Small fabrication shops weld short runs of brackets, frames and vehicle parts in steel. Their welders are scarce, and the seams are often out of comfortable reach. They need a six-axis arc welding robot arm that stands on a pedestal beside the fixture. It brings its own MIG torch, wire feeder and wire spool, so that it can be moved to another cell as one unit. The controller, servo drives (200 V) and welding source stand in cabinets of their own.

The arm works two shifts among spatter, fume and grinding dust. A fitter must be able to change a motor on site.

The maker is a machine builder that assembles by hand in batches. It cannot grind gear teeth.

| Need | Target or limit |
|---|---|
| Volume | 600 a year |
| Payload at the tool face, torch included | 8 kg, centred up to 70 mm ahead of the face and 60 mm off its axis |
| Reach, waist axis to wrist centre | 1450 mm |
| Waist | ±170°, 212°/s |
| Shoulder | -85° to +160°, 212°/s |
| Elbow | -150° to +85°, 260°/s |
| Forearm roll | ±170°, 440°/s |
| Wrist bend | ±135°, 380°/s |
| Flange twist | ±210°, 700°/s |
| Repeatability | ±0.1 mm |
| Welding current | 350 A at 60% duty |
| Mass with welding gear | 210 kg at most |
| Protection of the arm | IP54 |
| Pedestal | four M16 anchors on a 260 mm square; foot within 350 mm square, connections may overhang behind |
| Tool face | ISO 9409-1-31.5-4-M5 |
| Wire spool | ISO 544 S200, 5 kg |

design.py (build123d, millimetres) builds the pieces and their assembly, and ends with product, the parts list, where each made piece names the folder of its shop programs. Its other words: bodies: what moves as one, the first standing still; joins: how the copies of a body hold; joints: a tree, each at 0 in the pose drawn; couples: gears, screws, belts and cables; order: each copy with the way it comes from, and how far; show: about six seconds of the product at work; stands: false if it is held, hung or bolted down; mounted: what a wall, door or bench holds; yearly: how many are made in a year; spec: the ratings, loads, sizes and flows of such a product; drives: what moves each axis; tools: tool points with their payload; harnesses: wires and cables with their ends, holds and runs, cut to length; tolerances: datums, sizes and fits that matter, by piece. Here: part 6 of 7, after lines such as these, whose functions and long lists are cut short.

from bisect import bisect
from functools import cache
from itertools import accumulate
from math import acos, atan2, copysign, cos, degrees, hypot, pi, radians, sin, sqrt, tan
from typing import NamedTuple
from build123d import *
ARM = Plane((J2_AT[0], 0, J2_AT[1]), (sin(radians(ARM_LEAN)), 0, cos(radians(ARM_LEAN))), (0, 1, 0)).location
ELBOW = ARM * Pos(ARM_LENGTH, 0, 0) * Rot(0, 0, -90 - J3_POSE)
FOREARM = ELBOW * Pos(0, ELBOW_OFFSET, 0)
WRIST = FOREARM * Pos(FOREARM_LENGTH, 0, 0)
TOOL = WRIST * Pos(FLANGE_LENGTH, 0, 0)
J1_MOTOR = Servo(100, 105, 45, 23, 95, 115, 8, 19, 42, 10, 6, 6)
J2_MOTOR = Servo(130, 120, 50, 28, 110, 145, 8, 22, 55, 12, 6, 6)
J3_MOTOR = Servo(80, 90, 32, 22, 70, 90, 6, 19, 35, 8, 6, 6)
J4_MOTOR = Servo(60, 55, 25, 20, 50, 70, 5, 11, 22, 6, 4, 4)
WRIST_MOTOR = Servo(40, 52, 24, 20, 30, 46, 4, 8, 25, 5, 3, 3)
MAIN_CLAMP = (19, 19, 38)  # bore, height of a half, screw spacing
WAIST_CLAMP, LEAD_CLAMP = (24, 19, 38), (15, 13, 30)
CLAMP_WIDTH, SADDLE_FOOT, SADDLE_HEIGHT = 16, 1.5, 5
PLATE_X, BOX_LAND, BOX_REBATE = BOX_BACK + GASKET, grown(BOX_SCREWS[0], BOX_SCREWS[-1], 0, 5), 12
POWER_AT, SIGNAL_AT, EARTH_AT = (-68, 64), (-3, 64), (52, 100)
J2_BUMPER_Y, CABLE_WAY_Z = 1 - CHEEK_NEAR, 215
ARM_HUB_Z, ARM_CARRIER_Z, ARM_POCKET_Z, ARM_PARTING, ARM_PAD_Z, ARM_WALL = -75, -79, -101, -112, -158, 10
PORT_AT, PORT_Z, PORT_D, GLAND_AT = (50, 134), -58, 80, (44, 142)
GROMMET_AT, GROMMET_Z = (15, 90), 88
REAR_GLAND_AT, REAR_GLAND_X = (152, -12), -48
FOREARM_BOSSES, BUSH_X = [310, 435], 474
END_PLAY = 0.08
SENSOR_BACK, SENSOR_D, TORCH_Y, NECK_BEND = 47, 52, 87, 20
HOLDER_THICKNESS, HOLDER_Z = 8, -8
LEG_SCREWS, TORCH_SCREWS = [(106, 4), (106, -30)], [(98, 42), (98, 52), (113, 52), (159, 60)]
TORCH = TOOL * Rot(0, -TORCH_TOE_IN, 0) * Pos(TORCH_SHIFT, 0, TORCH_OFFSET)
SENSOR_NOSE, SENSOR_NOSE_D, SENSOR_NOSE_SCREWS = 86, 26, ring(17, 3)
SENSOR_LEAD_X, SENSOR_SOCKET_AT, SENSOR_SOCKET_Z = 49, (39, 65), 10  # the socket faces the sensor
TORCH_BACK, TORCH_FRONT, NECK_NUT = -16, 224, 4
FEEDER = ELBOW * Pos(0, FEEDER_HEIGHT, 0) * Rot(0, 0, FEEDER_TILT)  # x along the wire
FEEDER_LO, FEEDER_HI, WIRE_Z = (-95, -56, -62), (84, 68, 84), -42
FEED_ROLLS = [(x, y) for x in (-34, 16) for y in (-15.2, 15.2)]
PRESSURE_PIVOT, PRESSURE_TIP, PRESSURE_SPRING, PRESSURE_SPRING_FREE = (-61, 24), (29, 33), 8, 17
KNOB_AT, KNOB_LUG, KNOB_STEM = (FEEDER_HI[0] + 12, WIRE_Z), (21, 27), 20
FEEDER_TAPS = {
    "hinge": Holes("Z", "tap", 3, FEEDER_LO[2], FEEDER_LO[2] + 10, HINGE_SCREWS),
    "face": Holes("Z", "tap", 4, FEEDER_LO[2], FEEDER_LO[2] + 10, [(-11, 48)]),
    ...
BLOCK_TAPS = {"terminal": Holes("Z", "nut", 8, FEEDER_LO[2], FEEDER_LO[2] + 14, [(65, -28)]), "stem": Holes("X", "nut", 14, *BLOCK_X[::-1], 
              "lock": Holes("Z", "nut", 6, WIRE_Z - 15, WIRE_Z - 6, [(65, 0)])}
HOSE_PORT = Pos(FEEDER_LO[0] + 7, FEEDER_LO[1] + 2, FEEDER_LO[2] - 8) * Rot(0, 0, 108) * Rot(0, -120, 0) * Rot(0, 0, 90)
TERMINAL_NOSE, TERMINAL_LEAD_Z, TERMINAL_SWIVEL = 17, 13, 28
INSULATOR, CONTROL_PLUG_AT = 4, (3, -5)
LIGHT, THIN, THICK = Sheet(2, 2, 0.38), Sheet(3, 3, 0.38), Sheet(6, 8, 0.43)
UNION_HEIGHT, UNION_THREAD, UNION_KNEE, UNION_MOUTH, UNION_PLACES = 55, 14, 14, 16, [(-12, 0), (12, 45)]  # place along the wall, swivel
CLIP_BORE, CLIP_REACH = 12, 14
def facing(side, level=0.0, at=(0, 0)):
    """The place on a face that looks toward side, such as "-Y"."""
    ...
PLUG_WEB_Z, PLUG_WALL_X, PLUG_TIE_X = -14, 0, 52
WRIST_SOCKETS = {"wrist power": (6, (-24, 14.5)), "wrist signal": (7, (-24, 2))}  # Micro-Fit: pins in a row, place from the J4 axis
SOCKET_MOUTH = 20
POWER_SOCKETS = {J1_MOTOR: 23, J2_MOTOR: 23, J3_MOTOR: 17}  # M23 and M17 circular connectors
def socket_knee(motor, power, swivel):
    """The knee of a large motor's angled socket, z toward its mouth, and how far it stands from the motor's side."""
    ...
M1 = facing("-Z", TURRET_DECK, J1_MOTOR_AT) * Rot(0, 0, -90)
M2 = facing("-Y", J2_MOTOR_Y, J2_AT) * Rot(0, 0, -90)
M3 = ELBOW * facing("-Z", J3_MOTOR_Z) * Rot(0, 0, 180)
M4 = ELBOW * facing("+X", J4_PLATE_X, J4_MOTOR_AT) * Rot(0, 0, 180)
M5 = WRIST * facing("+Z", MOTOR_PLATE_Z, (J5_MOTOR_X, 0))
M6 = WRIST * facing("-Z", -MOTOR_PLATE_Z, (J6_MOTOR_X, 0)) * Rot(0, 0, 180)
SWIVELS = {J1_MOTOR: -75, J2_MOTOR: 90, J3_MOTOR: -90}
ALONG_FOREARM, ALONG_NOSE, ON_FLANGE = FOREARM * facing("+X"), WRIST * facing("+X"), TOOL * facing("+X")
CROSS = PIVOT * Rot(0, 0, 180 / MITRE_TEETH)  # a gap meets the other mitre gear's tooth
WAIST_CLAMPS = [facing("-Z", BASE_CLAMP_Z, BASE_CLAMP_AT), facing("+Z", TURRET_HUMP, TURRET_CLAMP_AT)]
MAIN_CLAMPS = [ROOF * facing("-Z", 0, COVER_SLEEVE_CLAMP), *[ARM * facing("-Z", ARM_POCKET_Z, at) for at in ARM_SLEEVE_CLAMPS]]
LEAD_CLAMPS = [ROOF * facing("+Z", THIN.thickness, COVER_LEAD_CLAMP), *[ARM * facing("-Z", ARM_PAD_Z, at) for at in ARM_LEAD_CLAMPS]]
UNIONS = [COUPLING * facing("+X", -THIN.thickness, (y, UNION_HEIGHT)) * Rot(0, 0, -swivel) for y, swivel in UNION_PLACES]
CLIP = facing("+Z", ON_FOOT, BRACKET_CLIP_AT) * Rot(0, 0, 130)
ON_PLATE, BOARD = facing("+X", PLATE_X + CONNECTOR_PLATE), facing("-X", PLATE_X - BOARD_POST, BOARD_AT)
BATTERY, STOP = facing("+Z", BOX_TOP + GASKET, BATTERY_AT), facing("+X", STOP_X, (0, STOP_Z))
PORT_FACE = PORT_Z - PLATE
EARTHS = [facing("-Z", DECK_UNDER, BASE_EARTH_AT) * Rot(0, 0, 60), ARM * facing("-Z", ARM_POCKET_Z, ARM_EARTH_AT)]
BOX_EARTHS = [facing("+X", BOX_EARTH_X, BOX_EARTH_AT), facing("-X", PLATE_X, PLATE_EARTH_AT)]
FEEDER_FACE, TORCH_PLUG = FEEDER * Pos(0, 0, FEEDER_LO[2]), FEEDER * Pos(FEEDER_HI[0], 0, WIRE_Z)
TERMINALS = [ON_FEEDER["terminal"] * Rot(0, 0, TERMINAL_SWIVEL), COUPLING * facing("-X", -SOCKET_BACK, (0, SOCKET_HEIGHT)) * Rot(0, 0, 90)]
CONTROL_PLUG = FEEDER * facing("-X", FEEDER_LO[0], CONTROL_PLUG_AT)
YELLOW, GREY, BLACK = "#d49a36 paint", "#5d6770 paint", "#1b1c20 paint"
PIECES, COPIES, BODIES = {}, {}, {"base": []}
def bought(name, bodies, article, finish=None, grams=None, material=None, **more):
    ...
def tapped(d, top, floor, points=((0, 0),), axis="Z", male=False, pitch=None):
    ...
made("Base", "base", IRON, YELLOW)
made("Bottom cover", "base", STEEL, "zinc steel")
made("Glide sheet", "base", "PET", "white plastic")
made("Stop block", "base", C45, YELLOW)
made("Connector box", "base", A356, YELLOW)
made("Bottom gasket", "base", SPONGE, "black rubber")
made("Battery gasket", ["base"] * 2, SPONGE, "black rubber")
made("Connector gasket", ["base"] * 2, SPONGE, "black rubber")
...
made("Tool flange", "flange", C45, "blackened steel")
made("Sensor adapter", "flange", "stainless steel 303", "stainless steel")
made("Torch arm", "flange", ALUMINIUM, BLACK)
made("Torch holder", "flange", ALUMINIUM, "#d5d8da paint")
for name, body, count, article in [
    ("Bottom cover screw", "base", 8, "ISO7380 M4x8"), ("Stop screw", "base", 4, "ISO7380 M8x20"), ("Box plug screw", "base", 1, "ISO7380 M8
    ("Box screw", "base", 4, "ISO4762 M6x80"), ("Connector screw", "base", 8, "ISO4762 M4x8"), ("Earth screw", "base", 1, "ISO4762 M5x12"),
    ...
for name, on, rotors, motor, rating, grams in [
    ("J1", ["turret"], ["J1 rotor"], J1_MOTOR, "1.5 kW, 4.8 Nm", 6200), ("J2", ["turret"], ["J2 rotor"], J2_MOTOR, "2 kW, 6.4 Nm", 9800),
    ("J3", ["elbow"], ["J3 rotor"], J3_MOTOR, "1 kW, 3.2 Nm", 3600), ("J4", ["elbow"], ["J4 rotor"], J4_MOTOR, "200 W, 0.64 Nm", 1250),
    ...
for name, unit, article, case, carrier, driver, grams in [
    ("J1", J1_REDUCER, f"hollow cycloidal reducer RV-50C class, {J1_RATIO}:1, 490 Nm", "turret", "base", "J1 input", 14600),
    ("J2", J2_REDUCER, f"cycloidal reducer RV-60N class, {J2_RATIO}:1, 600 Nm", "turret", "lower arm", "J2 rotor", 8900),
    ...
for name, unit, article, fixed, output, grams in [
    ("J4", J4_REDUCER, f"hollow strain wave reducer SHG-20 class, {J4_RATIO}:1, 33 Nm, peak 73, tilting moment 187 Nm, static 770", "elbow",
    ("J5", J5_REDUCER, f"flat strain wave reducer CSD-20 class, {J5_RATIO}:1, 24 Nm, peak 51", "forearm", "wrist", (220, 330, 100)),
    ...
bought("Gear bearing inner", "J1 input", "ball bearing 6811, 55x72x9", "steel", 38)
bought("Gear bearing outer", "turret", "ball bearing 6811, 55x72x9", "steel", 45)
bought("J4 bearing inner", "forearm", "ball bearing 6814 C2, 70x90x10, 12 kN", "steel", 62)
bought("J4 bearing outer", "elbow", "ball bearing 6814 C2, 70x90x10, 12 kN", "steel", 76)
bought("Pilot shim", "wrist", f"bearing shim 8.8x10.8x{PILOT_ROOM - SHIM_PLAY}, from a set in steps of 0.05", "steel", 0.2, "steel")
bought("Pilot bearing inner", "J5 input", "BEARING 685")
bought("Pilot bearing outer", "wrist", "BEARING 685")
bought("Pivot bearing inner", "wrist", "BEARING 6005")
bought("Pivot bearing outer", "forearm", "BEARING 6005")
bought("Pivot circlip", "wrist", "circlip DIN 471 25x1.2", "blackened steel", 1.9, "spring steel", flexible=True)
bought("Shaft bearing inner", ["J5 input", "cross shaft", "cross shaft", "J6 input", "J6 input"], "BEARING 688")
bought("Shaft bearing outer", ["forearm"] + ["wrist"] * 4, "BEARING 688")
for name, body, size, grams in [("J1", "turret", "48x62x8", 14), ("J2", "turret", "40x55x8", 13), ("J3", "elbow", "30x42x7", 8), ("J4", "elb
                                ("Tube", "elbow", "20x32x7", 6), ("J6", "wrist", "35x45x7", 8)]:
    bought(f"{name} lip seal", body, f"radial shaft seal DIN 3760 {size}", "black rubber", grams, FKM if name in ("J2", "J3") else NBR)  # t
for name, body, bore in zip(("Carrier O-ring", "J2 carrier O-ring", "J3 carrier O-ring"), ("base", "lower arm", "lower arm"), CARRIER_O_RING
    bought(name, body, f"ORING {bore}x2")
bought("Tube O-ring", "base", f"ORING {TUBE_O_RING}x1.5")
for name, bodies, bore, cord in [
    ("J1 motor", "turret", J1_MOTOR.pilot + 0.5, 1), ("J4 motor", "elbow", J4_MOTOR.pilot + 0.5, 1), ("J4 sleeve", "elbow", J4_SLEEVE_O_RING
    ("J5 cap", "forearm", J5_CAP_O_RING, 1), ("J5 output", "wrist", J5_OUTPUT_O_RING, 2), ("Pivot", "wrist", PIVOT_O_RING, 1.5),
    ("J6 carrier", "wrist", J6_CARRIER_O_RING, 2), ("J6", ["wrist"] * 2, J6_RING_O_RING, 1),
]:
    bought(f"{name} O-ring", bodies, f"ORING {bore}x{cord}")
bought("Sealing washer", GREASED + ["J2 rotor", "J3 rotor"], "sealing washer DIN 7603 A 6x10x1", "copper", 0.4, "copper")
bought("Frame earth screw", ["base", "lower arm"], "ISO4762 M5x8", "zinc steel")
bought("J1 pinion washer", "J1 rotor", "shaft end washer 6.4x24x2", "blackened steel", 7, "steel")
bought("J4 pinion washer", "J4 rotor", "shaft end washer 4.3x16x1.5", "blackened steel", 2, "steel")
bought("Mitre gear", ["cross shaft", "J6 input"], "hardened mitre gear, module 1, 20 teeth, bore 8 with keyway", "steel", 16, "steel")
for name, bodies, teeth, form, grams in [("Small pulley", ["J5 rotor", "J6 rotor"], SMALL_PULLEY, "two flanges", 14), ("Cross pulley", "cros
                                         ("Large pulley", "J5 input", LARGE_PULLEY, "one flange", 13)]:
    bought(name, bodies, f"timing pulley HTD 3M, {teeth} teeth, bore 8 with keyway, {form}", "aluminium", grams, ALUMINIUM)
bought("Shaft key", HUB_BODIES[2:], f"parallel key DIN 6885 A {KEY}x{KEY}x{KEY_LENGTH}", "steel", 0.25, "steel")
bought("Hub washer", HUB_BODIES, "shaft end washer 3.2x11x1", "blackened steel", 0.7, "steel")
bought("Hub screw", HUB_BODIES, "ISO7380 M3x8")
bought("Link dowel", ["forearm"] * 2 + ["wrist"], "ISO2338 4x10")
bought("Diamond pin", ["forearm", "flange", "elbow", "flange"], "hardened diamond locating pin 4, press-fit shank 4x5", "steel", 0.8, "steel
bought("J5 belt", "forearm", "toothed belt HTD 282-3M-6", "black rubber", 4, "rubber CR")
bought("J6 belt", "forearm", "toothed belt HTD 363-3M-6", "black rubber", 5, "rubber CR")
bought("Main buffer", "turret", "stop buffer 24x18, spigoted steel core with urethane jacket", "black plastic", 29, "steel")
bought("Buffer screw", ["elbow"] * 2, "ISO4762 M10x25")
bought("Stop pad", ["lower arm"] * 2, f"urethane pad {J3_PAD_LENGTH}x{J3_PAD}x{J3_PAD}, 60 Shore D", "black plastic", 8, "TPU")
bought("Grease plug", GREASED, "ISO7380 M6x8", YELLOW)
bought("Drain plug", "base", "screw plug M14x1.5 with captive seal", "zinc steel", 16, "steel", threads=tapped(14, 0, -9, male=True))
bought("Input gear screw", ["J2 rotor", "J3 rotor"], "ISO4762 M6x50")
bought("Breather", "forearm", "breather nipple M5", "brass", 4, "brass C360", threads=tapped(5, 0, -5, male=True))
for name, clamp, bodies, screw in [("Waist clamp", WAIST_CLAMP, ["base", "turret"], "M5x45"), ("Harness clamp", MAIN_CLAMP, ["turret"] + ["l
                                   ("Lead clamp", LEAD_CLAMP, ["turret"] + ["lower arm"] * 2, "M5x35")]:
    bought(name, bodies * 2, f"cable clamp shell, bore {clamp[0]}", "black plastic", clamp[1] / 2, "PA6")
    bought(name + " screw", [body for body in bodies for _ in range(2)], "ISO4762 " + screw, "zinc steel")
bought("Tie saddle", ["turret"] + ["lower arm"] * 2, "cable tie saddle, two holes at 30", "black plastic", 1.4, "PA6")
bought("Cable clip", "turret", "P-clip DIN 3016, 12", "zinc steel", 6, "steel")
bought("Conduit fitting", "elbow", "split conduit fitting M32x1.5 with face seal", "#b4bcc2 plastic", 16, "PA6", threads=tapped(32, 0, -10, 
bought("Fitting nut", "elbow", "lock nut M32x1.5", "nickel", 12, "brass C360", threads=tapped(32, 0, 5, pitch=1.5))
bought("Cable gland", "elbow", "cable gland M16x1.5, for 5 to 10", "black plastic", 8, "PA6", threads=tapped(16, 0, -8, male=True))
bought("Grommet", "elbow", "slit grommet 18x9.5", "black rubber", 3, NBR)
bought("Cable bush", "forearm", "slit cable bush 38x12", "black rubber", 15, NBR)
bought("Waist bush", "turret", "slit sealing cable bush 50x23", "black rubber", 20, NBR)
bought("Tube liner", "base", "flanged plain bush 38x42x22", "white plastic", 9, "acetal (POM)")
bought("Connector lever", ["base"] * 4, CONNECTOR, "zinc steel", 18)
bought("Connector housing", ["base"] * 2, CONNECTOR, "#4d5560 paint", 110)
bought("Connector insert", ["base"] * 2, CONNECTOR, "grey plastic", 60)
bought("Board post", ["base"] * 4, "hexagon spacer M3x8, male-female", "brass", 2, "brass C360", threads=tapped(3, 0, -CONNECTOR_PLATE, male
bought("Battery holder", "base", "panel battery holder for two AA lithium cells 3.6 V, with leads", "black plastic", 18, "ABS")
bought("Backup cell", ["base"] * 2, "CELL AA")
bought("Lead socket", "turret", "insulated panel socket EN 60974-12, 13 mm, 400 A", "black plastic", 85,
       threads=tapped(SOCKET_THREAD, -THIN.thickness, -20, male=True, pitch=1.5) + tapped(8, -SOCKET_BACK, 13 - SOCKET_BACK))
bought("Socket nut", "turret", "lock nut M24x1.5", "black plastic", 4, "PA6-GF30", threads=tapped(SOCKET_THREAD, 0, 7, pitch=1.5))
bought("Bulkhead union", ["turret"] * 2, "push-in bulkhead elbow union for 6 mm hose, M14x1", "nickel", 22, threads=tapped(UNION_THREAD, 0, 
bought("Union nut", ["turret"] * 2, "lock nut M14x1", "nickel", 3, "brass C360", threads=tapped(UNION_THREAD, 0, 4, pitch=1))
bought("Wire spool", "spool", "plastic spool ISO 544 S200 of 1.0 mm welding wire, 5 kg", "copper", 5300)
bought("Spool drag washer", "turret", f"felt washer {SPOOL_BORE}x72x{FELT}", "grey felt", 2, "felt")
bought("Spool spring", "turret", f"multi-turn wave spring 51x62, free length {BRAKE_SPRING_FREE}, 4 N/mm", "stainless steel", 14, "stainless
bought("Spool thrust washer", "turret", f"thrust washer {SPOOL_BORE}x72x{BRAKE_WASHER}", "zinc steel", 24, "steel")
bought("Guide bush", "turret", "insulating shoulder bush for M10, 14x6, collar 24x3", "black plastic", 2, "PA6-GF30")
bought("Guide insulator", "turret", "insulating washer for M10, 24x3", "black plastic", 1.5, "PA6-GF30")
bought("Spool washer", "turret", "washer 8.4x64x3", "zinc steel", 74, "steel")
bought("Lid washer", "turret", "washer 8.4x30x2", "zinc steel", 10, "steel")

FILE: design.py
FEEDER_PARTS = [("Feeder housing", "#65717c plastic", 1500), ("Feed gearmotor", BLACK, 1500), ("Gas valve", "brass", 200), ("Feed plate", "#c3c7cb paint", 330),
                ("Feed gear", "steel", 25), ("Feed roll", "steel", 70), ("Pressure roll", "steel", 70), ("Pressure arm", "aluminium", 45), ("Feeder back", "#65717c plastic", 60)]
FEEDER_THREADS = [thread for holes in FEEDER_TAPS.values() for thread in tapped(*holes[2:], holes.axis)] + tapped(33, FEEDER_LO[0], FEEDER_LO[0] - 12, [CONTROL_PLUG_AT], "X", True, 2)
for name, finish, grams in FEEDER_PARTS:
    bought(name, ["elbow"] * (len(FEED_ROLLS) // 2 if name.endswith("roll") else 1), "four-roll robot MIG feeder 24 V 80 W, with gas valve", finish, grams,
           threads=name == "Feeder housing" and FEEDER_THREADS)
bought("Feeder window", "elbow", "clear door of the feeder, with hinge", "clear", 40)
bought("Feeder hinge", "elbow", "clear door of the feeder, with hinge", "black plastic", 6)
bought("Feeder latch", "elbow", "thumb screw M6, head 25", "#c3c7cb plastic", 8, threads=tapped(6, 0, -9, male=True))
bought("Pressure knob", "elbow", "thumb screw M6, head 22", "black plastic", 10, threads=tapped(6, 0, -KNOB_STEM, male=True))
bought("Pressure spring", "elbow", f"compression spring 1.2x11.2, free length {PRESSURE_SPRING_FREE}, 6.8 N/mm", "blackened steel", 1.4, "spring steel")
bought("Current block", "elbow", "brass block of the central adapter, M14x1.5 and M8", "brass", 170, "brass C360",
       threads=[thread for holes in BLOCK_TAPS.values() for thread in tapped(*holes[2:], holes.axis)])
bought("Current terminal", ["elbow", "turret"], "insulated current terminal 350 A, stud M8", "#33383e plastic", 70, threads=tapped(8, 0, -11, male=True))
bought("Feeder inlet", "elbow", "wire inlet nipple M14x1.5", "nickel", 55, threads=tapped(14, 0, -22, male=True))
bought("Feeder outlet", "elbow", "Euro central adapter, stem M14x1.5", "brass", 180, threads=tapped(14, -10, -32, male=True) + tapped(33, 4, 18, male=True, pitch=2))
bought("Control plug", "elbow", "circular plug, 12 pins, 60 V 10 A, with boot", "#a9acaf plastic", 130, threads=tapped(33, 2, 12, pitch=2))
bought("Torch plug", "elbow", "Euro central connector plug 350 A, with boot", "black plastic", 220, threads=tapped(33, 9, 18, axis="X", pitch=2))
SENSOR_PARTS = [("Collision sensor", "aluminium", 420), ("Sensor sleeve", "#3f8f7a paint", 14), ("Sensor bellows", "black plastic", 12)]
for name, finish, grams in SENSOR_PARTS:
    bought(name, "flange", "insulated torch collision sensor, normally closed contact 24 V", finish, grams,
           threads=name == "Collision sensor" and tapped(5, SENSOR_NOSE, SENSOR_NOSE - 10, SENSOR_NOSE_SCREWS, "X"))
TORCH_PARTS = [("Torch body", "#23282e plastic", 750), ("Neck nut", "nickel", 12), ("Torch neck", "black plastic", 100), ("Gas nozzle", "nickel", 50), ("Contact tip", "copper", 13)]
for name, finish, grams in TORCH_PARTS:
    bought(name, "flange", "gas-cooled robot MIG torch 350 A", finish, grams, threads=name == "Torch body" and tapped(5, HOLDER_Z, 8, TORCH_SCREWS))

# ---------------------------------------------------------------- order of assembly


def point(frame, x=0.0, y=0.0, z=0.0):
    return [round(v, 4) for v in (frame * Pos(x, y, z)).position]


def way(frame, x=0.0, y=0.0, z=0.0):
    return [round(v, 7) for v in ((frame * Pos(x, y, z)).position - frame.position).normalized()]


def put(source, travel, *names):
    """A step: all copies of the pieces named, or single copies, or a group."""
    return {"put": [copy for name in names for copy in COPIES.get(name, [name])], "from": source, "travel": travel}


def led(moves, *names):
    """A step along several straight moves, each (way, travel), from the piece's place outward."""
    return {"put": put(None, 0, *names)["put"], "path": [[travel * v for v in source] for source, travel in moves]}


def some(name, *numbers):
    return [f"{name}-{k}" for k in numbers]


def group(name, first, *steps):
    return {"group": name, "steps": [{"put": put(None, 0, *first)["put"]}, *steps]}


def motor_parts(name, k=1):
    parts = [f"{name} {part}" for part in ("motor stator", "motor rotor", "motor brake", "motor encoder", "power socket", "signal socket")]
    return [f"{part}-{k}" for part in parts if part in PIECES]


def wave_parts(name):
    return [f"{name} {part}" for part in ("circular spline", "flexspline", "wave generator")]


def bearing(name, k=1):
    return [f"{name} bearing {side}-{k}" for side in ("inner", "outer")]


UP, DOWN, NEAR, FAR, REAR, FRONT = [0, 0, 1], [0, 0, -1], [0, -1, 0], [0, 1, 0], [1, 0, 0], [-1, 0, 0]
AHEAD, BEHIND, ABOVE, BELOW, OUTBOARD = way(ELBOW, x=1), way(ELBOW, x=-1), way(ELBOW, y=1), way(ELBOW, y=-1), way(TORCH, z=-1)


def end_screwed(side, k):
    return [put(side, 20, f"Hub washer-{k}"), put(side, 20, f"Hub screw-{k}")]


def wrist_drive(name, k, outward):
    screws = range(4 * k - 3, 4 * k + 1)
    return [group(name, motor_parts("Wrist", k), put(outward, 40, f"Wrist motor plate-{k}"), put(outward, 40, *some("Wrist motor screw", *screws)),
                  put(outward, 30, f"Small pulley-{k}"), *end_screwed(outward, k)),
            put(outward, 130, "@" + name), put(outward, 30, *some("Tension screw", *screws))]


def plugged(side, *ports):
    return [put(side, 30, *some(name, *ports)) for name in ("Sealing washer", "Grease plug")]


def pocketed(name, outward):
    """Six screws that are laid into the forearm's pockets from its two sides."""
    return [led([(outward, 22), (side, 40)], *some(name, *screws)) for side, screws in ((FAR, (1, 2, 3)), (NEAR, (4, 5, 6)))]


def closed(name, *sides, on_top=()):
    """Each clamp's upper half, what lies on it, then its screws."""
    return [put(side, 60, *names) for k, side in enumerate(sides, 1)
            for names in (some(name, k + len(sides)), *[some(piece, k) for piece in on_top], some(f"{name} screw", 2 * k - 1, 2 * k))]


ORDER = [
    {"put": ["Base-1"]},
    group("waist reducer", ["J1 reducer case", "J1 reducer carrier", "J1 reducer input"], put(UP, 40, "J1 O-ring"), put(UP, 40, "J1 centre gear"),
          put(UP, 40, "Centre gear screw"), put(UP, 30, *bearing("Gear"))),
    group("turret", ["Turret"], put(DOWN, 80, "J1 lip seal"), put(DOWN, 80, "@waist reducer"), put(DOWN, 80, "J1 case screw"),
          put(NEAR, 40, "Main buffer"), put(NEAR, 50, "Main buffer screw")),
    put(UP, 90, "Carrier O-ring"), put(UP, 120, "@turret"), put(DOWN, 120, "J1 carrier screw"),
    put(DOWN, 90, "Tube O-ring"), put(DOWN, 220, "J1 cable tube"), put(DOWN, 100, "Tube screw", "Frame earth screw-1"), put(DOWN, 100, "Tube liner"),
    put(FAR, 20, "Drain plug"),
    group("waist motor", motor_parts("J1"), put(DOWN, 60, "J1 motor O-ring"), put(DOWN, 60, "J1 pinion"), put(DOWN, 20, "J1 pinion washer"), put(DOWN, 30, "J1 pinion screw")),
    put(UP, 340, "@waist motor"), put(UP, 200, "J1 motor screw"), *plugged(UP, 1, 2),
    put(UP, 60, "Spool bracket"), put(UP, 40, "Bracket screw"), put(UP, 20, "Guide bush"), put(UP, 30, "Wire guide"),
    put(DOWN, 20, "Guide insulator"), put(DOWN, 20, "Guide washer"), put(DOWN, 20, "Guide nut"),
    put(UP, 200, "Cable clip"), put(UP, 200, "Clip screw"), put(NEAR, 60, "J2 lip seal"),
    group("shoulder reducer", ["J2 reducer case", "J2 reducer carrier"], put(FAR, 30, "J2 O-ring")), put(NEAR, 60, "@shoulder reducer"), put(NEAR, 60, "J2 case screw"),
    group("arm", ["Lower arm"], put(FAR, 20, "J2 carrier O-ring", "J3 carrier O-ring"), put(FAR, 30, "Stop pad"), *plugged(NEAR, 7, 8)),
    put(NEAR, 80, "@arm"), put(NEAR, 100, "J2 carrier screw", "Frame earth screw-2"),
    group("shoulder motor", motor_parts("J2"), put(NEAR, 70, "J2 reducer input"), put(NEAR, 20, "Sealing washer-13"), put(NEAR, 70, "Input gear screw-1")),
    *plugged(FAR, 3, 4), put(FAR, 130, "@shoulder motor"), put(FAR, 220, "J2 motor screw"),
    group("elbow reducer", ["J3 reducer case", "J3 reducer carrier"], put(FAR, 30, "J3 O-ring")),
    group("elbow", ["Elbow housing"], put(NEAR, 70, "J3 lip seal"), put(NEAR, 60, "@elbow reducer"), put(NEAR, 60, "J3 case screw"),
          put(NEAR, 30, "Stop buffer"), put(NEAR, 50, "Buffer screw", "Elbow plug screw")),
    put(FAR, 60, "@elbow"), put(NEAR, 100, "J3 carrier screw"),
    group("elbow motor", motor_parts("J3"), put(NEAR, 70, "J3 reducer input"), put(NEAR, 20, "Sealing washer-14"), put(NEAR, 70, "Input gear screw-2")),
    *plugged(FAR, 5, 6), put(FAR, 110, "@elbow motor"), put(FAR, 170, "J3 motor screw"),
    group("roll plate", ["J4 motor plate"], put(AHEAD, 20, "Tube lip seal", "Plate dowel", "Diamond pin-3"), put(AHEAD, 20, "J4 plate gasket")),
    group("roll motor", motor_parts("J4"), put(AHEAD, 40, "J4 pinion"), put(AHEAD, 20, "J4 pinion washer"), put(AHEAD, 20, "J4 pinion screw"),
          put(AHEAD, 40, "J4 motor O-ring"), put(AHEAD, 50, "@roll plate"), put(BEHIND, 110, "J4 motor screw"),
          put(NEAR, 60, "Plug bracket"), put(BEHIND, 90, "Plug bracket screw")),
    put(BEHIND, 150, "@roll motor"), put(AHEAD, 90, "J4 plate screw", "J4 chamber screw"), *plugged(FAR, 9), *plugged(ABOVE, 10),
    group("roll reducer", wave_parts("J4"), put(BEHIND, 30, "J4 gear")), put(AHEAD, 90, "@roll reducer"),

    group("roll sleeve", ["J4 bearing sleeve"], put(BEHIND, 30, "J4 sleeve O-ring")), put(AHEAD, 40, "@roll sleeve"), put(AHEAD, 90, "J4 ring screw"), put(AHEAD, 40, "J4 lip seal"),
    group("roll hub", ["J4 hub"], put(BEHIND, 50, *bearing("J4")), put(AHEAD, 130, "J4 cable tube"), put(BEHIND, 80, "Diamond pin-1"), put(AHEAD, 20, "Link dowel-1")),
    put(AHEAD, 120, "@roll hub"), put(AHEAD, 70, "J4 hub screw"),
    put(AHEAD, 50, "Forearm"), *pocketed("Forearm screw", AHEAD), put(AHEAD, 60, "Cable bush", "Link dowel-2"),
    group("bend drive", ["J5 input cap"], put(NEAR, 20, *bearing("Shaft", 1)), put(NEAR, 40, "J5 input shaft"), put(NEAR, 50, "J5 cap O-ring"), put(NEAR, 50, *wave_parts("J5")),
          put(NEAR, 20, *bearing("Pilot")), put(ABOVE, 40, "Shaft key-2")),
    group("pivot", ["Pivot sleeve"], put(FAR, 20, "Pivot O-ring"), put(FAR, 20, *bearing("Shaft", 2)), put(NEAR, 80, "Cross shaft"), put(NEAR, 30, *bearing("Shaft", 3)),
          put(way(CROSS, y=1), 30, *some("Shaft key", 1, 3)), put(FAR, 30, "Mitre gear-1"), *end_screwed(FAR, 5)),
    group("twist drive", ["J6 bearing carrier"], put(BEHIND, 20, *bearing("Shaft", 4)), put(AHEAD, 70, "J6 input shaft"), put(AHEAD, 30, *bearing("Shaft", 5)),
          put(FAR, 40, "Shaft key-4"), put(BEHIND, 30, "Mitre gear-2"), *end_screwed(BEHIND, 6), put(AHEAD, 30, "J6 O-ring-1"), put(AHEAD, 30, *wave_parts("J6"))),
    group("wrist body", ["Wrist body"], put(FAR, 20, "Pilot shim", "J5 output O-ring", "Link dowel-3"), put(AHEAD, 30, "J6 carrier O-ring"),
          *plugged(ABOVE, 11), *plugged(BELOW, 12)),
    group("nose", ["Nose cap"], put(BEHIND, 20, "J6 O-ring-2")), group("flange", ["Tool flange"], put(BEHIND, 20, "Diamond pin-4"), put(AHEAD, 20, "Tool dowel")),
    group("wrist", ["Wrist fork"], put(AHEAD, 100, "@wrist body"), put(FAR, 50, "@bend drive"),
          put(FAR, 20, "J5 ring washer"), put(FAR, 50, "J5 ring screw"), put(NEAR, 110, "J5 output screw"),
          put(NEAR, 70, "@pivot"), put(NEAR, 60, "Pivot screw"), put(NEAR, 50, *bearing("Pivot")), put(NEAR, 30, "Pivot circlip"),
          put(AHEAD, 80, "@twist drive"), put(AHEAD, 40, "@nose"), put(AHEAD, 60, "Nose screw"), put(AHEAD, 20, "J6 lip seal"),
          put(AHEAD, 30, "@flange"), put(AHEAD, 40, "Flange screw"),
          put(FAR, 30, "Large pulley"), *end_screwed(FAR, 4), put(NEAR, 30, "Cross pulley"), *end_screwed(NEAR, 3),
          *wrist_drive("bend motor", 1, FAR), *wrist_drive("twist motor", 2, NEAR), put(BELOW, 20, "Breather"),
          {"put": ["J5 belt-1", "J6 belt-1"], "in_place": "wound"}),  # endless belts, hooked over the motor's pulley and slid onto the other
    put(AHEAD, 30, "@wrist"), *pocketed("Fork screw", BEHIND),
    group("harness cover", ["Harness cover"], put(NEAR, 20, "Skirt screw"), put(FAR, 20, "Skirt nut")), put(UP, 60, "@harness cover"), put(UP, 50, "Harness cover screw"),
    put(NEAR, 20, "Port O-ring"), put(DOWN, 60, "Waist clamp-1", "Harness clamp-1"), put(UP, 40, "Waist clamp-2"), put(NEAR, 70, "Harness clamp-2", "Harness clamp-3"),
    group("port", ["Port plate"], put(NEAR, 20, "Conduit fitting"), put(FAR, 20, "Fitting nut")),
    put(NEAR, 30, "@port"), put(NEAR, 40, "Port screw"), put(FAR, 20, "Grommet"), put(UP, 300, "Waist bush"),
    *closed("Waist clamp", DOWN, UP), *closed("Harness clamp", DOWN, NEAR, NEAR), put(UP, 30, *some("Clamp nut", 1, 2)),
    group("connector plate", ["Connector plate"], *[put(REAR, 40, f"Connector housing-{k}", f"Connector insert-{k}", *some("Connector lever", 2 * k - 1, 2 * k)) for k in (1, 2)],
          put(REAR, 40, "Connector screw"), put(FRONT, 20, "Earth screw", "Box earth screw-2"), put(REAR, 20, "Earth nut"),
          put(FRONT, 20, "Board post"), put(FRONT, 20, "Encoder board"), put(FRONT, 20, "Board screw")),
    group("box", ["Connector box"], put(NEAR, 20, "Box plug screw"), put(UP, 20, "Box top screw"), put(REAR, 50, "Box earth screw-1")),
    put(REAR, 70, "Connector gasket-2"), put(REAR, 70, "@box"), put(UP, 20, "Battery gasket-1"), put(UP, 30, "Battery holder"),
    put(REAR, 20, "Connector gasket-1"), put(REAR, 40, "@connector plate"),
    put(REAR, 90, "Box screw"), put(UP, 25, "Backup cell"), put(UP, 20, "Battery gasket-2"), put(UP, 20, "Battery cover"),
    put(REAR, 80, "Stop block"), put(REAR, 80, "Stop screw"),
    group("bottom cover", ["Bottom cover"], put(UP, 20, "Glide sheet")),
    put(UP, 20, "Battery screw"), put(DOWN, 20, "Bottom gasket"), put(DOWN, 20, "@bottom cover"), put(DOWN, 20, "Bottom cover screw"),
    put(BEHIND, 30, "Rear gasket"), put(BEHIND, 70, "Rear cover"), put(BEHIND, 60, "Rear cover screw"), put(BEHIND, 30, "Cable gland"),
    *[put(side, 40, *names) for k, side in ((1, NEAR), (2, FAR)) for names in ([f"Wrist gasket-{k}"], [f"Wrist cover-{k}"], some("Wrist cover screw", *range(5 * k - 4, 5 * k + 1)))],
    put(FAR, 100, "Spool cover"), put(FAR, 100, "Spool axle"), put(NEAR, 25, "Axle screw"), put(FAR, 80, "Spool spring"), put(FAR, 80, "Spool thrust washer"),
    put(FAR, 80, "Spool drag washer"), put(FAR, 80, "Wire spool"),
    group("socket", ["Socket bracket"], put(REAR, 50, "Lead socket"), put(FRONT, 50, "Socket nut"), put(FRONT, 30, "Current terminal-2")),
    put(UP, 30, "@socket"), put(UP, 80, "Lead socket screw"), put(FRONT, 25, "Bulkhead union"), put(REAR, 25, "Union nut"),
    put(FAR, 20, "Spool washer"), put(FAR, 20, "Spool lid"), put(FAR, 20, "Lid washer"), put(FAR, 30, "Lid screw"),
    put(ABOVE, 30, "Feeder shelf"), put(ABOVE, 90, "Shelf screw"), put(way(FEEDER, y=1), 20, "Feeder insulator"),
    put(way(FEEDER, y=1), 40, *[part[0] for part in FEEDER_PARTS]), put(NEAR, 50, "Current block"),
    put(NEAR, 50, "Block screw"), put(way(FEEDER, x=1), 60, "Feeder outlet"), put(NEAR, 30, "Block set screw"),
    put(NEAR, 30, "Feeder window", "Feeder hinge"), put(NEAR, 30, "Hinge screw", "Feeder face screw"),
    put(NEAR, 30, "Feeder latch", "Current terminal-1"), put(way(FEEDER, y=1), 50, "Pressure spring"), put(way(FEEDER, y=1), 50, "Pressure knob"),
    *[led([(way(FEEDER, y=-1), 18), (side, 60)], *some("Feeder screw", *screws)) for side, screws in ((NEAR, (1, 3)), (FAR, (2, 4)))],
    put(way(FEEDER, x=1), 30, "Torch plug"), put(way(FEEDER, x=-1), 40, "Feeder inlet", "Control plug"),
    group("adapter", ["Sensor adapter"], put(AHEAD, 20, "Diamond pin-2")),
    put(AHEAD, 20, "@adapter"), put(AHEAD, 70, "Adapter screw"), put(AHEAD, 30, *[part[0] for part in SENSOR_PARTS]),
    put(AHEAD, 90, "Sensor screw"), put(AHEAD, 30, "Torch arm"), put(AHEAD, 40, "Torch arm screw"),
    put(OUTBOARD, 30, "Torch holder"), put(OUTBOARD, 30, *some("Holder screw", 1, 2)),
    put(ABOVE, 40, *[part[0] for part in TORCH_PARTS]), put(OUTBOARD, 30, *some("Holder screw", 3, 4, 5, 6)),
    put(UP, 30, "Lead clamp-1"), put(NEAR, 30, "Lead clamp-2", "Lead clamp-3"), *closed("Lead clamp", UP, NEAR, NEAR, on_top=["Tie saddle"]),
    put(DOWN, 30, *some("Clamp nut", 3, 4)),
]


# ---------------------------------------------------------------- wiring
# The controller stands in its own cabinet; all of its lines end at the two connectors on the base.
# Power connector: 200 V three-phase from six servo drivers (8.2, 11.3, 5.3, 1.4, 1 and 1 A, three times that for seconds), an earth for each
#   motor, and 24 V from six brake outputs (0.9 A at most), all fused in the cabinet. The brakes close without current. Its leading PE contact goes
#   to the plate's stud, and from there to base and lower arm; the box has its own lead from the plate; turret, elbow and fork are earthed by
#   their two motors each, on bare seats. The lines of J5 and J6 part at two plug pairs behind the elbow's rear cover.
# Signal connector: 5 V 0.5 A and six RS-485 pairs, by way of the encoder board, which fuses it and adds the backup cells' 3.6 V; 24 V from the
#   welding source for the feed motor (3.3 A) and the gas valve (0.3 A); the collision sensor's closed contact. Each encoder screen runs on
#   through the board to a pin of its own, and is earthed to the plate by the board's four posts.
# Stop circuit: the stop buttons on cabinet and pendant lie in series with the collision sensor, and drop the drivers' contactor and the brakes' 24 V.
# Welding current, 350 A at 60% duty, comes from the welding source to the socket on the turret, with shielding gas and blow-out air;
#   it returns from the work by the source's own lead. Socket, spool, wire guide, feeder and torch are insulated from the frame.
ENCODER_PINS = ["+5V", "GND", "SD{}+", "SD{}-", "VBAT", "GND", "SCREEN"]
PAIR_PINS = ["SD{}+", "SD{}-", "SCREEN"]
LINK_PINS = ["SUPPLY", "GND", *[net.format(k) for k in range(1, 7) for net in PAIR_PINS]]
MOTOR_LINES = [("2.5 mm2", "2.5 mm2", 8.2, 0.8), ("1 mm2", "2.5 mm2", 11.3 / 2, 0.9), ("1 mm2", "1 mm2", 5.3, 0.4),
               ("AWG22", "AWG20", 1.4, 0.3), *[("AWG24", "AWG20", 1, 0.3)] * 2]  # phase and earth wire, motor and brake amps
FIRST_AXIS = {"power": 1, "wrist power": 5, "wrist signal": 5}  # on plugs that several axes share
PALE_WRAP = "light grey sleeve"
FEEDER_LINES = [("FEED+", "red", 3.3), ("FEED-", "black", 3.3), ("GAS+", "yellow", 0.3), ("GAS-", "blue", 0.3), ("STOP1", "red", 0.02), ("STOP2", "grey", 0.02)]


def end(on, by, frame, **more):
    """A plug or terminal at the frame's origin; the wires leave along its z."""
    return {"on": on, "by": by, "at": point(frame), "out": way(frame, z=1), "row": way(frame, x=1), **more}


def hold(frame, by=None, **more):
    """A clamp, or without one a breakout, along the frame's z."""
    return {**({"by": by} if by else {}), "at": point(frame), "along": way(frame, z=1), **more}


def clamped(names, places, clamp, piece):
    halves = [f"{piece}-{len(places) + k + 1}" for k in range(len(places))]
    return {name: hold(place * facing("+X", 0, (0, clamp[1])), half, after=half) for name, place, half in zip(names, places, halves)}


def via(frame, *points):
    return [point(frame, *p) for p in points]


def covered(cover, *run):
    return {"via": list(run), "cover": cover}


def motor_ends(*axes):
    ends = {}
    for k, (frame, motor) in enumerate(((M1, J1_MOTOR), (M2, J2_MOTOR), (M3, J3_MOTOR)), 1):
        for name, socket, plug in (("motor", "power", f"M{POWER_SOCKETS[motor]} 6"), ("encoder", "signal", "M12 8")):
            ends[name, k] = end(f"J{k} {socket} socket-1", plug, frame * socket_knee(motor, socket == "power", SWIVELS[motor])[0] * Pos(0, 0, SOCKET_MOUTH))
    ends["motor", 3]["fitted_in_place"] = True  # its shell is screwed over the insert once that has passed the grommet's hole
    blocks = [("J4 motor brake-1", M4 * facing("+Y", J4_MOTOR.frame / 2 + 8, (0, -J4_MOTOR.stator - J4_MOTOR.brake / 2)))]
    blocks += [(f"Wrist motor brake-{k}", m * facing("-Z", 4 - WRIST_MOTOR.stator - WRIST_MOTOR.brake, (0, WRIST_MOTOR.frame / 2 + 4.5))) for k, m in enumerate((M5, M6), 1)]
    for k, (copy, frame) in enumerate(blocks, 4):
        for name, plug, x in (("motor", "Nano-Fit 2x3", -5.5), ("encoder", "JST GH 7", 5)):
            ends[name, k] = end(copy, plug, frame * Pos(x, 0))
    return {f"{name}{k}": {**plug, "keyed": "label and branch length"} for (name, k), plug in ends.items() if k in axes}


def wrist_pairs(side, other):
    """One half of each plug pair in the bracket's wall; its wires leave toward side."""
    return {name: end("Plug bracket-1", f"Micro-Fit 2x{pins}", FOREARM * facing(side, PLUG_WALL_X, at), mates=f"{other}.{name}") for name, (pins, at) in WRIST_SOCKETS.items()}


def motor_wires(k, a, b):
    """Axis k's lines from plug a to plug b."""
    size, earth, amps, brake = MOTOR_LINES[k - 1]
    pin = lambda plug, n: f"{plug}.{6 * (k - FIRST_AXIS.get(plug, k)) + n}"
    lines = [(f"U{k}", size, "red", amps), (f"V{k}", size, "white", amps), (f"W{k}", size, "black", amps), ("PE", earth, "green-yellow", 0),
             (f"BRAKE{k}+", "AWG24", "brown", brake), (f"BRAKE{k}-", "AWG24", "blue", brake)]
    return [[net, pin(a, n), pin(b, n), f"{wire} flex {'600 V ' * (net != 'PE')}{colour}", load] for n, (net, wire, colour, load) in enumerate(lines, 1)]


def encoder_cable(k, a, b):
    cores = zip(ENCODER_PINS, ("red", "black", "blue", "violet", "orange", "brown", "clear"))
    pin = lambda plug, n: str(len(ENCODER_PINS) * (k - FIRST_AXIS.get(plug, k)) + n)
    return {"kind": "3x2x0.14 screened robot cable with drain wire", "d": 4, "from": a, "to": b,
            "cores": [[net.format(k), pin(a, n), pin(b, n), colour, 0.1] for n, (net, colour) in enumerate(cores, 1)]}


def link_pair(k):
    cores = zip(PAIR_PINS, ("blue", "violet", "clear"))
    return {"kind": "1x2x0.14 screened twisted pair with drain wire", "d": 2.4, "from": "signal", "to": "link",
            "cores": [[net.format(k), str(pin), str(pin), colour, 0.02] for pin, (net, colour) in enumerate(cores, 3 * k)]}


# The waist's wires lie loose and greased, without a sleeve: down the axis, then in a spiral round it that winds and unwinds.
WAIST_LOOP = [[62, 26, 28], [36, 78, 24], [-16, 110, 22], [-82, 88, 22], [-118, 22, 22], [-104, -48, 22], [-62, -66, 22], [-24, -30, 22], [-6, 6, 52], [-3, 3, 130]]
ARM_HARNESS = {
    "name": "Arm harness", "after": "Harness clamp-3",
    "ends": {
        **{name: end(f"Connector housing-{k}", "heavy-duty 42", ON_PLATE * facing("-Z", -8, at), drawn=f"Connector insert-{k}", amps=10, keyed="coding pins")
           for k, (name, at) in enumerate((("power", POWER_AT), ("signal", SIGNAL_AT)), 1)},
        **{f"board{k}": {"board": "Encoder board-1", "ref": f"J{k}", "keyed": "label and branch length"} for k in range(1, 7)},
        "link": {"board": "Encoder board-1", "ref": "J7"},
        "earth": {**end("Earth screw-1", "ring M5", facing("-Y", EARTH_AT[0], (PLATE_X, EARTH_AT[1]))), "row": FRONT},
        **{f"earth{k}": {**end(f"Frame earth screw-{k}", "ring M5", place * facing("+X")), "row": way(place, z=1)} for k, place in enumerate(EARTHS, 1)},
        "feeder": end("Feeder housing-1", "M23 12", CONTROL_PLUG * Pos(0, 0, 102), drawn="Control plug-1", fitted_in_place=True),
        **motor_ends(1, 2, 3, 4), **wrist_pairs("-X", "Forearm harness"),
    },
    "holds": {
        **clamped(("base", "turret"), WAIST_CLAMPS, WAIST_CLAMP, "Waist clamp"), **clamped(("cover", "shoulder", "elbow"), MAIN_CLAMPS, MAIN_CLAMP, "Harness clamp"),
        "clip": hold(CLIP * facing("+X", 0, (CLIP_REACH, CLIP_BORE / 2 + 1.5)), "Cable clip-1"),
        "port": hold(ELBOW * facing("+Z", PORT_FACE - 6, GLAND_AT), "Conduit fitting-1", after="@port"),
        "grommet": hold(ELBOW * facing("+Z", GROMMET_Z - 3, GROMMET_AT), "Grommet-1", after="Grommet-1"),
        "gland": hold(ELBOW * facing("-X", REAR_GLAND_X - 8.5, REAR_GLAND_AT), "Cable gland-1", after="Cable gland-1"),
        "waist": hold(facing("+Z", CABLE_WAY_Z - 4), "Waist bush-1", after="Waist bush-1"),
        "box": hold(Pos(164, -48, 50) * Rot(0, 0, -30) * facing("-X")),
        "at J2": hold(facing("-X", -10, (162, 256))),
    },
    "runs": [
        # The leads in the box are long enough to work the plugs with the plate 70 mm off.
        ["power", 62, "box", 135, "base"], ["signal", 185, [176, -40, 84], [140, -30, 44], "base"],
        *[[f"board{k}", 185, [170, 70 + 12 * (k % 2), 84 - 9 * k], [140, 40, 52 - 4 * k], "base"] for k in range(1, 7)],
        ["signal", 125, [176, 14, 90], "link"], ["box", 190, [166, -20, 84], [192, 0, 100], "earth"],
        ["box", 215, [135, -46, 52], [90, -70, 50], "earth1"], ["shoulder", 75, "earth2"],
        ["base", 700, *WAIST_LOOP, "waist"], covered("sleeve", "waist", 110, [14, 0, 246], [42, 0, 258], "turret"),
        covered("sleeve", "turret", 135, [116, -4, 274], [92, -6, 304], "motor1"), ["turret", 195, [126, 4, 284], [103, -4, 328], "encoder1"],
        covered("sleeve", "turret", 185, [120, 28, 250], [97, 70, 252], [93, 110, 252], "clip", 110, [50, 160, 252], "at J2"),
        covered("sleeve", "at J2", 90, [-60, 178, 275], "motor2"), ["at J2", 140, [-66, 200, 272], "encoder2"],
        covered("sleeve", "turret", 365, [130, -24, 246], [142, -90, 246], [130, -155, 228], [85, -178, 219], "cover"),
        covered(PALE_WRAP, "cover", 520, *[[x, -175, z] for x, z in ((-95, 212), (-144, 195), (-187, 186), (-225, 206), (-237, 244), (-222, 287))],
                *via(ARM, (-58, -8, -172), (0, 0, -138)), "shoulder", 450, "elbow", 322, *via(ELBOW, (8, -20, -136), (22, 35, -162), (40, 100, -160), (46, 138, -118)), "port"),
        ["port", 90, "motor4"], ["port", 94, "encoder4"],
        covered("sleeve", "port", 205, *via(ELBOW, (52, 116, -28), (54, 92, -14), (42, 88, 22), (20, 88, 56)), "grommet", 145, *via(ELBOW, (40, 90, 122), (92, 80, 132)), "motor3"),
        ["grommet", 180, *via(ELBOW, (30, 100, 140), (88, 82, 156)), "encoder3"],
        covered("sleeve", "port", 150, *via(ELBOW, (20, 152, -14)), "gland", 275, *via(ELBOW, (-125, 152, -12), (-185, 165, -10), (-220, 204, -8), (-219, 249, -5)), "feeder"),
        ["port", 175, *via(ELBOW, (20, 138, -24), (-18, 134, -8), (-32, 114, 6)), "wrist power"],
        ["port", 170, *via(ELBOW, (20, 134, -32), (-20, 134, -24), (-34, 114, -10)), "wrist signal"],
    ],
    "wires": [wire for k in range(1, 7) for wire in motor_wires(k, "power", f"motor{k}" if k < 5 else "wrist power")]
    + [[net, f"power.{pin}", *rest] for pin, (net, _, *rest) in enumerate(motor_wires(2, "power", "motor2")[:3], 37)]  # J2 has two pins a phase
    + [["PE", a, b, f"{size} mm2 flex green-yellow"] for a, b, size in (("power.PE", "earth.1", 2.5), ("earth.1", "earth1.1", 2.5), ("earth.1", "earth2.1", 1))]
    + [[net, f"signal.{pin}", f"link.{pin}", f"AWG24 {colour}", 0.5] for pin, (net, colour) in enumerate(zip(LINK_PINS, ("red", "black")), 1)]
    + [[net, f"signal.{36 + pin}", f"feeder.{pin}", f"0.5 mm2 flex 600 V {colour}", amps] for pin, (net, colour, amps) in enumerate(FEEDER_LINES, 1)],
    "cables": [encoder_cable(k, f"board{k}", f"encoder{k}" if k < 5 else "wrist signal") for k in range(1, 7)] + [link_pair(k) for k in range(1, 7)],
}
# Finished and tested on the bench. Its four small plugs pass the J4 tube one behind the other; the slit bush and the wrist go on afterwards.
FOREARM_HARNESS = {
    "name": "Forearm harness", "after": "Forearm-1",
    "ends": {**wrist_pairs("+X", "Arm harness"), **{name: {**plug, "after": "@wrist"} for name, plug in motor_ends(5, 6).items()}},
    "holds": {
        "tie": hold(FOREARM * facing("+X", PLUG_TIE_X, (0, PLUG_WEB_Z + LIGHT.thickness + 6.5)), tie="Plug bracket-1"),
        "bush": hold(ALONG_FOREARM * Pos(0, 0, BUSH_X + 6), "Cable bush-1", after="Cable bush-1"),
    },
    "runs": [
        ["wrist power", 58, "tie"], ["wrist signal", 53, "tie"],
        covered("sleeve", "tie", 432, *via(FOREARM, (80, 0, -1), (150, 0, 0), (330, 0, 0)), "bush"),
        *[["bush", length, *via(WRIST, (-186, 12, -8), (-143, 27, -30)), name] for name, length in (("motor5", 156), ("encoder5", 174))],
        *[["bush", length, *via(WRIST, (-186, 10, 12), (-163, 24, 30)), name] for name, length in (("motor6", 131), ("encoder6", 124))],
    ],
    "wires": [wire for k in (5, 6) for wire in motor_wires(k, "wrist power", f"motor{k}")],
    "cables": [encoder_cable(k, "wrist signal", f"encoder{k}") for k in (5, 6)],
}
BOX_EARTH_LEAD = {
    "name": "Box earth lead", "after": "@box",
    "ends": {name: {**end(f"Box earth screw-{k}", "ring M5", place * facing("+Y")), "row": way(place, z=1)} for k, (name, place) in enumerate(zip(("box", "plate"), BOX_EARTHS), 1)},
    "runs": [["box", 120, [190, -22, 52], [194, -4, 62], [200, -22, 76], "plate"]],
    "wires": [["PE", "box.1", "plate.1", "2.5 mm2 flex green-yellow"]],
}
BATTERY_LEAD = {
    "name": "Battery lead", "after": "Battery holder-1",
    "ends": {"cells": end("Battery holder-1", "lead", BATTERY * facing("-Z", -15, (-8, 20))), "board": {"board": "Encoder board-1", "ref": "J8"}},
    "runs": [["cells", 110, "board"]],
    "wires": [[net, f"cells.{pin}", f"board.{pin}", f"AWG26 {colour}", 0.01] for pin, (net, colour) in enumerate((("CELL1", "red"), ("CELL2", "orange"), ("GND", "black")), 1)],
}
WELDING_LEAD = {
    "name": "Welding lead", "after": "Lead clamp-3",
    "ends": {name: end(f"Current terminal-{k}", "mould", terminal * facing("+Y", TERMINAL_NOSE, (0, TERMINAL_LEAD_Z)))
             for k, (name, terminal) in enumerate(zip(("terminal", "socket"), TERMINALS), 1)},
    "holds": clamped(("cover", "lower", "upper"), LEAD_CLAMPS, LEAD_CLAMP, "Lead clamp"),
    "runs": [covered("sleeve", "socket", 322, [146, 10, 272], [152, -60, 268], [132, -145, 260], "cover",
                     470, [25, -206, 251], [-30, -226, 240], [-87, -220, 245], [-129, -208, 277], [-148, -204, 335], [-142, -194, 393], "lower",
                     270, *via(ARM, (256, -4, ARM_PAD_Z - LEAD_CLAMP[1] + 6)), "upper",
                     490, [90, -172, 763], [135, -172, 794], [173, -168, 832], [199, -155, 879], [215, -130, 940], [221, -100, 1006], [225, -80, 1068], "terminal")],
    "wires": [["WELD+", f"socket.{pin}", f"terminal.{pin}", "25 mm2 PTFE flex black", 90] for pin in (1, 2, 3)],  # three fine leads flex better than one thick one
}
# The clamps grip the welding lead alone; the hoses are tied on over them.
HOSE_D = 6
HOSE_HEIGHT = 2 * LEAD_CLAMP[1] + SADDLE_HEIGHT + HOSE_D
HOSE_TIES = [clamp * Pos(0, -HOSE_D, HOSE_HEIGHT) * Rot(0, 0, turn) for clamp, turn in zip(LEAD_CLAMPS[1:], (0, -25))]  # the upper one aims them into their loop
COIL_TIES = [LEAD_CLAMPS[0] * Pos(0, y, HOSE_HEIGHT) for y in (-HOSE_D, HOSE_D)]
HOSE_COIL = via(COIL_TIES[1] * Rot(-62, 0, 0), *[(-36 * sin(radians(a)), 0, 36 * (1 - cos(radians(a)))) for a in range(60, 330, 60)])
HOSES = {
    "name": "Gas and air hoses",
    "ends": {
        **{name: end(f"Bulkhead union-{k}", "fitting", union * facing("-X", -UNION_MOUTH, (0, -UNION_KNEE))) for k, (name, union) in enumerate(zip(("gas", "air"), UNIONS), 1)},
        "valve": end("Feeder housing-1", "fitting", FEEDER * HOSE_PORT),
    },
    "holds": {
        "pair": hold(facing("-Y", 30, (142, 296))),
        **{name: hold(tie * facing("+X"), tie=f"Tie saddle-{k}") for name, tie, k in zip(("coil1", "coil2", "lower", "upper"), COIL_TIES + HOSE_TIES, (1, 1, 2, 3))},
    },
    "runs": [["gas", 55, "pair"], ["air", 95, [141, 85, 319], "pair"],
             covered("bonded", "pair", 245, [142, -40, 290], [126, -130, 280], "coil2", 225, *HOSE_COIL, "coil1",
                     420, [25, -208, 268], [-30, -230, 258], [-80, -228, 264], [-114, -220, 292], [-128, -218, 340], [-124, -210, 395], "lower", 270, "upper",
                     550, [90, -195, 755], [140, -190, 761], [182, -180, 749], [230, -168, 750], [268, -152, 779], [286, -132, 835], [288, -110, 901], [295, -90, 973], "valve")],
    "cables": [{"kind": f"{colour} PU hose", "d": HOSE_D, "from": union, "to": "valve"} for union, colour in (("gas", "red"), ("air", "blue"))],
}
AIR_LINK = {
    "name": "Feeder air hose",
    "ends": {name: end("Feeder housing-1", "fitting", FEEDER * facing("-X", FEEDER_LO[0], (y, 34))) for name, y in (("valve", -50), ("wire way", 4))},
    "runs": [["valve", 100, *via(FEEDER, (-125, -48, 34), (-139, -24, 34), (-125, 2, 34)), "wire way"]],
    "cables": [{"kind": "blue PU hose", "d": 4, "from": "valve", "to": "wire way"}],
}
# A torsion pack: three fine-stranded current leads and the sensor's two cores lie loose in a sleeve, round the core hose that carries liner and gas.
# Its slack stands out to the near side, and wraps round the wrist as J4 and J6 turn
TORCH_CABLE = {
    "name": "Torch cable",
    "ends": {"feeder": end("Torch plug-1", "mould", TORCH_PLUG * facing("+X", 108)), "torch": end("Torch body-1", "mould", TORCH * facing("-X", TORCH_BACK, (TORCH_Y, 0)))},
    "runs": [covered("sleeve", "feeder", 920, *via(ELBOW, (224, 324, -48), (269, 311, -77), (307, 277, -125), (335, 230, -184), (361, 181, -245), (392, 142, -297),
                                                   (430, 111, -333), (476, 94, -349), (524, 94, -342), (572, 109, -316), (616, 133, -278), (659, 164, -235), (703, 190, -196),
                                                   (745, 199, -169)), "torch")],
    "wires": [["WELD+", f"feeder.{pin}", f"torch.{pin}", "25 mm2 PTFE flex black", 90] for pin in (1, 2, 3)]
    + [[net, f"feeder.{pin}", f"torch.{pin}", "0.5 mm2 flex black", amps] for pin, (net, _, amps) in enumerate(FEEDER_LINES[4:], 4)],
    "cables": [{"kind": "black PTFE liner hose", "d": 10, "from": "feeder", "to": "torch"}],
}


def stop_lead(name, a, b, *run, **more):
    return {"name": name, "ends": {"a": a, "b": b}, "runs": [{"via": ["a", *run, "b"], **more}],
            "wires": [[net, f"a.{pin}", f"b.{pin}", f"0.75 mm2 silicone {colour}", amps] for pin, (net, colour, amps) in enumerate(FEEDER_LINES[4:], 1)]}


HARNESSES = [
    ARM_HARNESS, FOREARM_HARNESS, BOX_EARTH_LEAD, BATTERY_LEAD, WELDING_LEAD, HOSES, AIR_LINK, TORCH_CABLE,
    # Its bow has 20 mm to spare; the sensor's 10 degrees of give take 12 at most.
    stop_lead("Sensor lead", end("Collision sensor-1", "lead", TOOL * facing("+Y", SENSOR_D / 2, (SENSOR_LEAD_X, 0))),
              end("Torch body-1", "Mini-Fit 2", TORCH * facing("+Z", SENSOR_SOCKET_Z, SENSOR_SOCKET_AT)), 150, *via(TOOL, (46, 52, -14), (22, 64, -70)), cover="sleeve"),
    stop_lead("Torch control lead", end("Torch plug-1", "lead", TORCH_PLUG * facing("-Y", -29, (76, 0))), end("Feeder housing-1", "M12 4", FEEDER * facing("+X", FEEDER_HI[0], (-28, -10))),
              100, *via(FEEDER, (160, -62, -30))),
]


# ---------------------------------------------------------------- the product


def hinge(name, on, moves, frame, limits=None, **more):
    return {"name": name, "type": "hinge", "on": on, "moves": moves, "at": point(frame), "axis": way(frame, z=1), **({"range": limits} if limits else {}), **more}


def reduces(follows, drive, ratio, *between):
    return {"follows": follows, "drive": drive, "ratio": ratio, "between": list(between), "unit": True}


def shoulders(r, *levels):
    """The two faces that set a mitre shaft's end play."""
    return {"features": [{"at": [r, 0, z], "place": END_PLAY / 4} for z in levels]}


def drive(joint, motor, rated, peak, speed, **more):
    return {"joint": joint, "by": motor[:2], "rated": rated, "peak": peak, "speed": speed, "brake": True, **more}


PRESSED = [("Gear bearing inner", "J1 centre gear"), ("Gear bearing outer", "Turret"), ("J1 lip seal", "Turret"), ("J2 lip seal", "Turret"), ("J3 lip seal", "Elbow housing"),
           ("J4 lip seal", "J4 bearing sleeve"), ("J6 lip seal", "Nose cap"), ("J4 gear", "J4 wave generator"), ("J4 cable tube", "J4 hub"), ("Tube lip seal", "J4 motor plate"),
           ("Pivot bearing inner", "Pivot sleeve"), ("Pivot bearing outer", "Wrist fork"), ("J5 wave generator", "J5 input shaft"), ("J6 wave generator", "J6 input shaft"),
           ("Grommet", "Elbow housing"), ("Cable bush", "Forearm"), ("Tool dowel", "Tool flange"), ("Waist bush", "Turret"), ("Tube liner", "J1 cable tube"),
           ("Pilot bearing inner", "J5 input shaft"), ("J4 bearing inner", "J4 hub")]
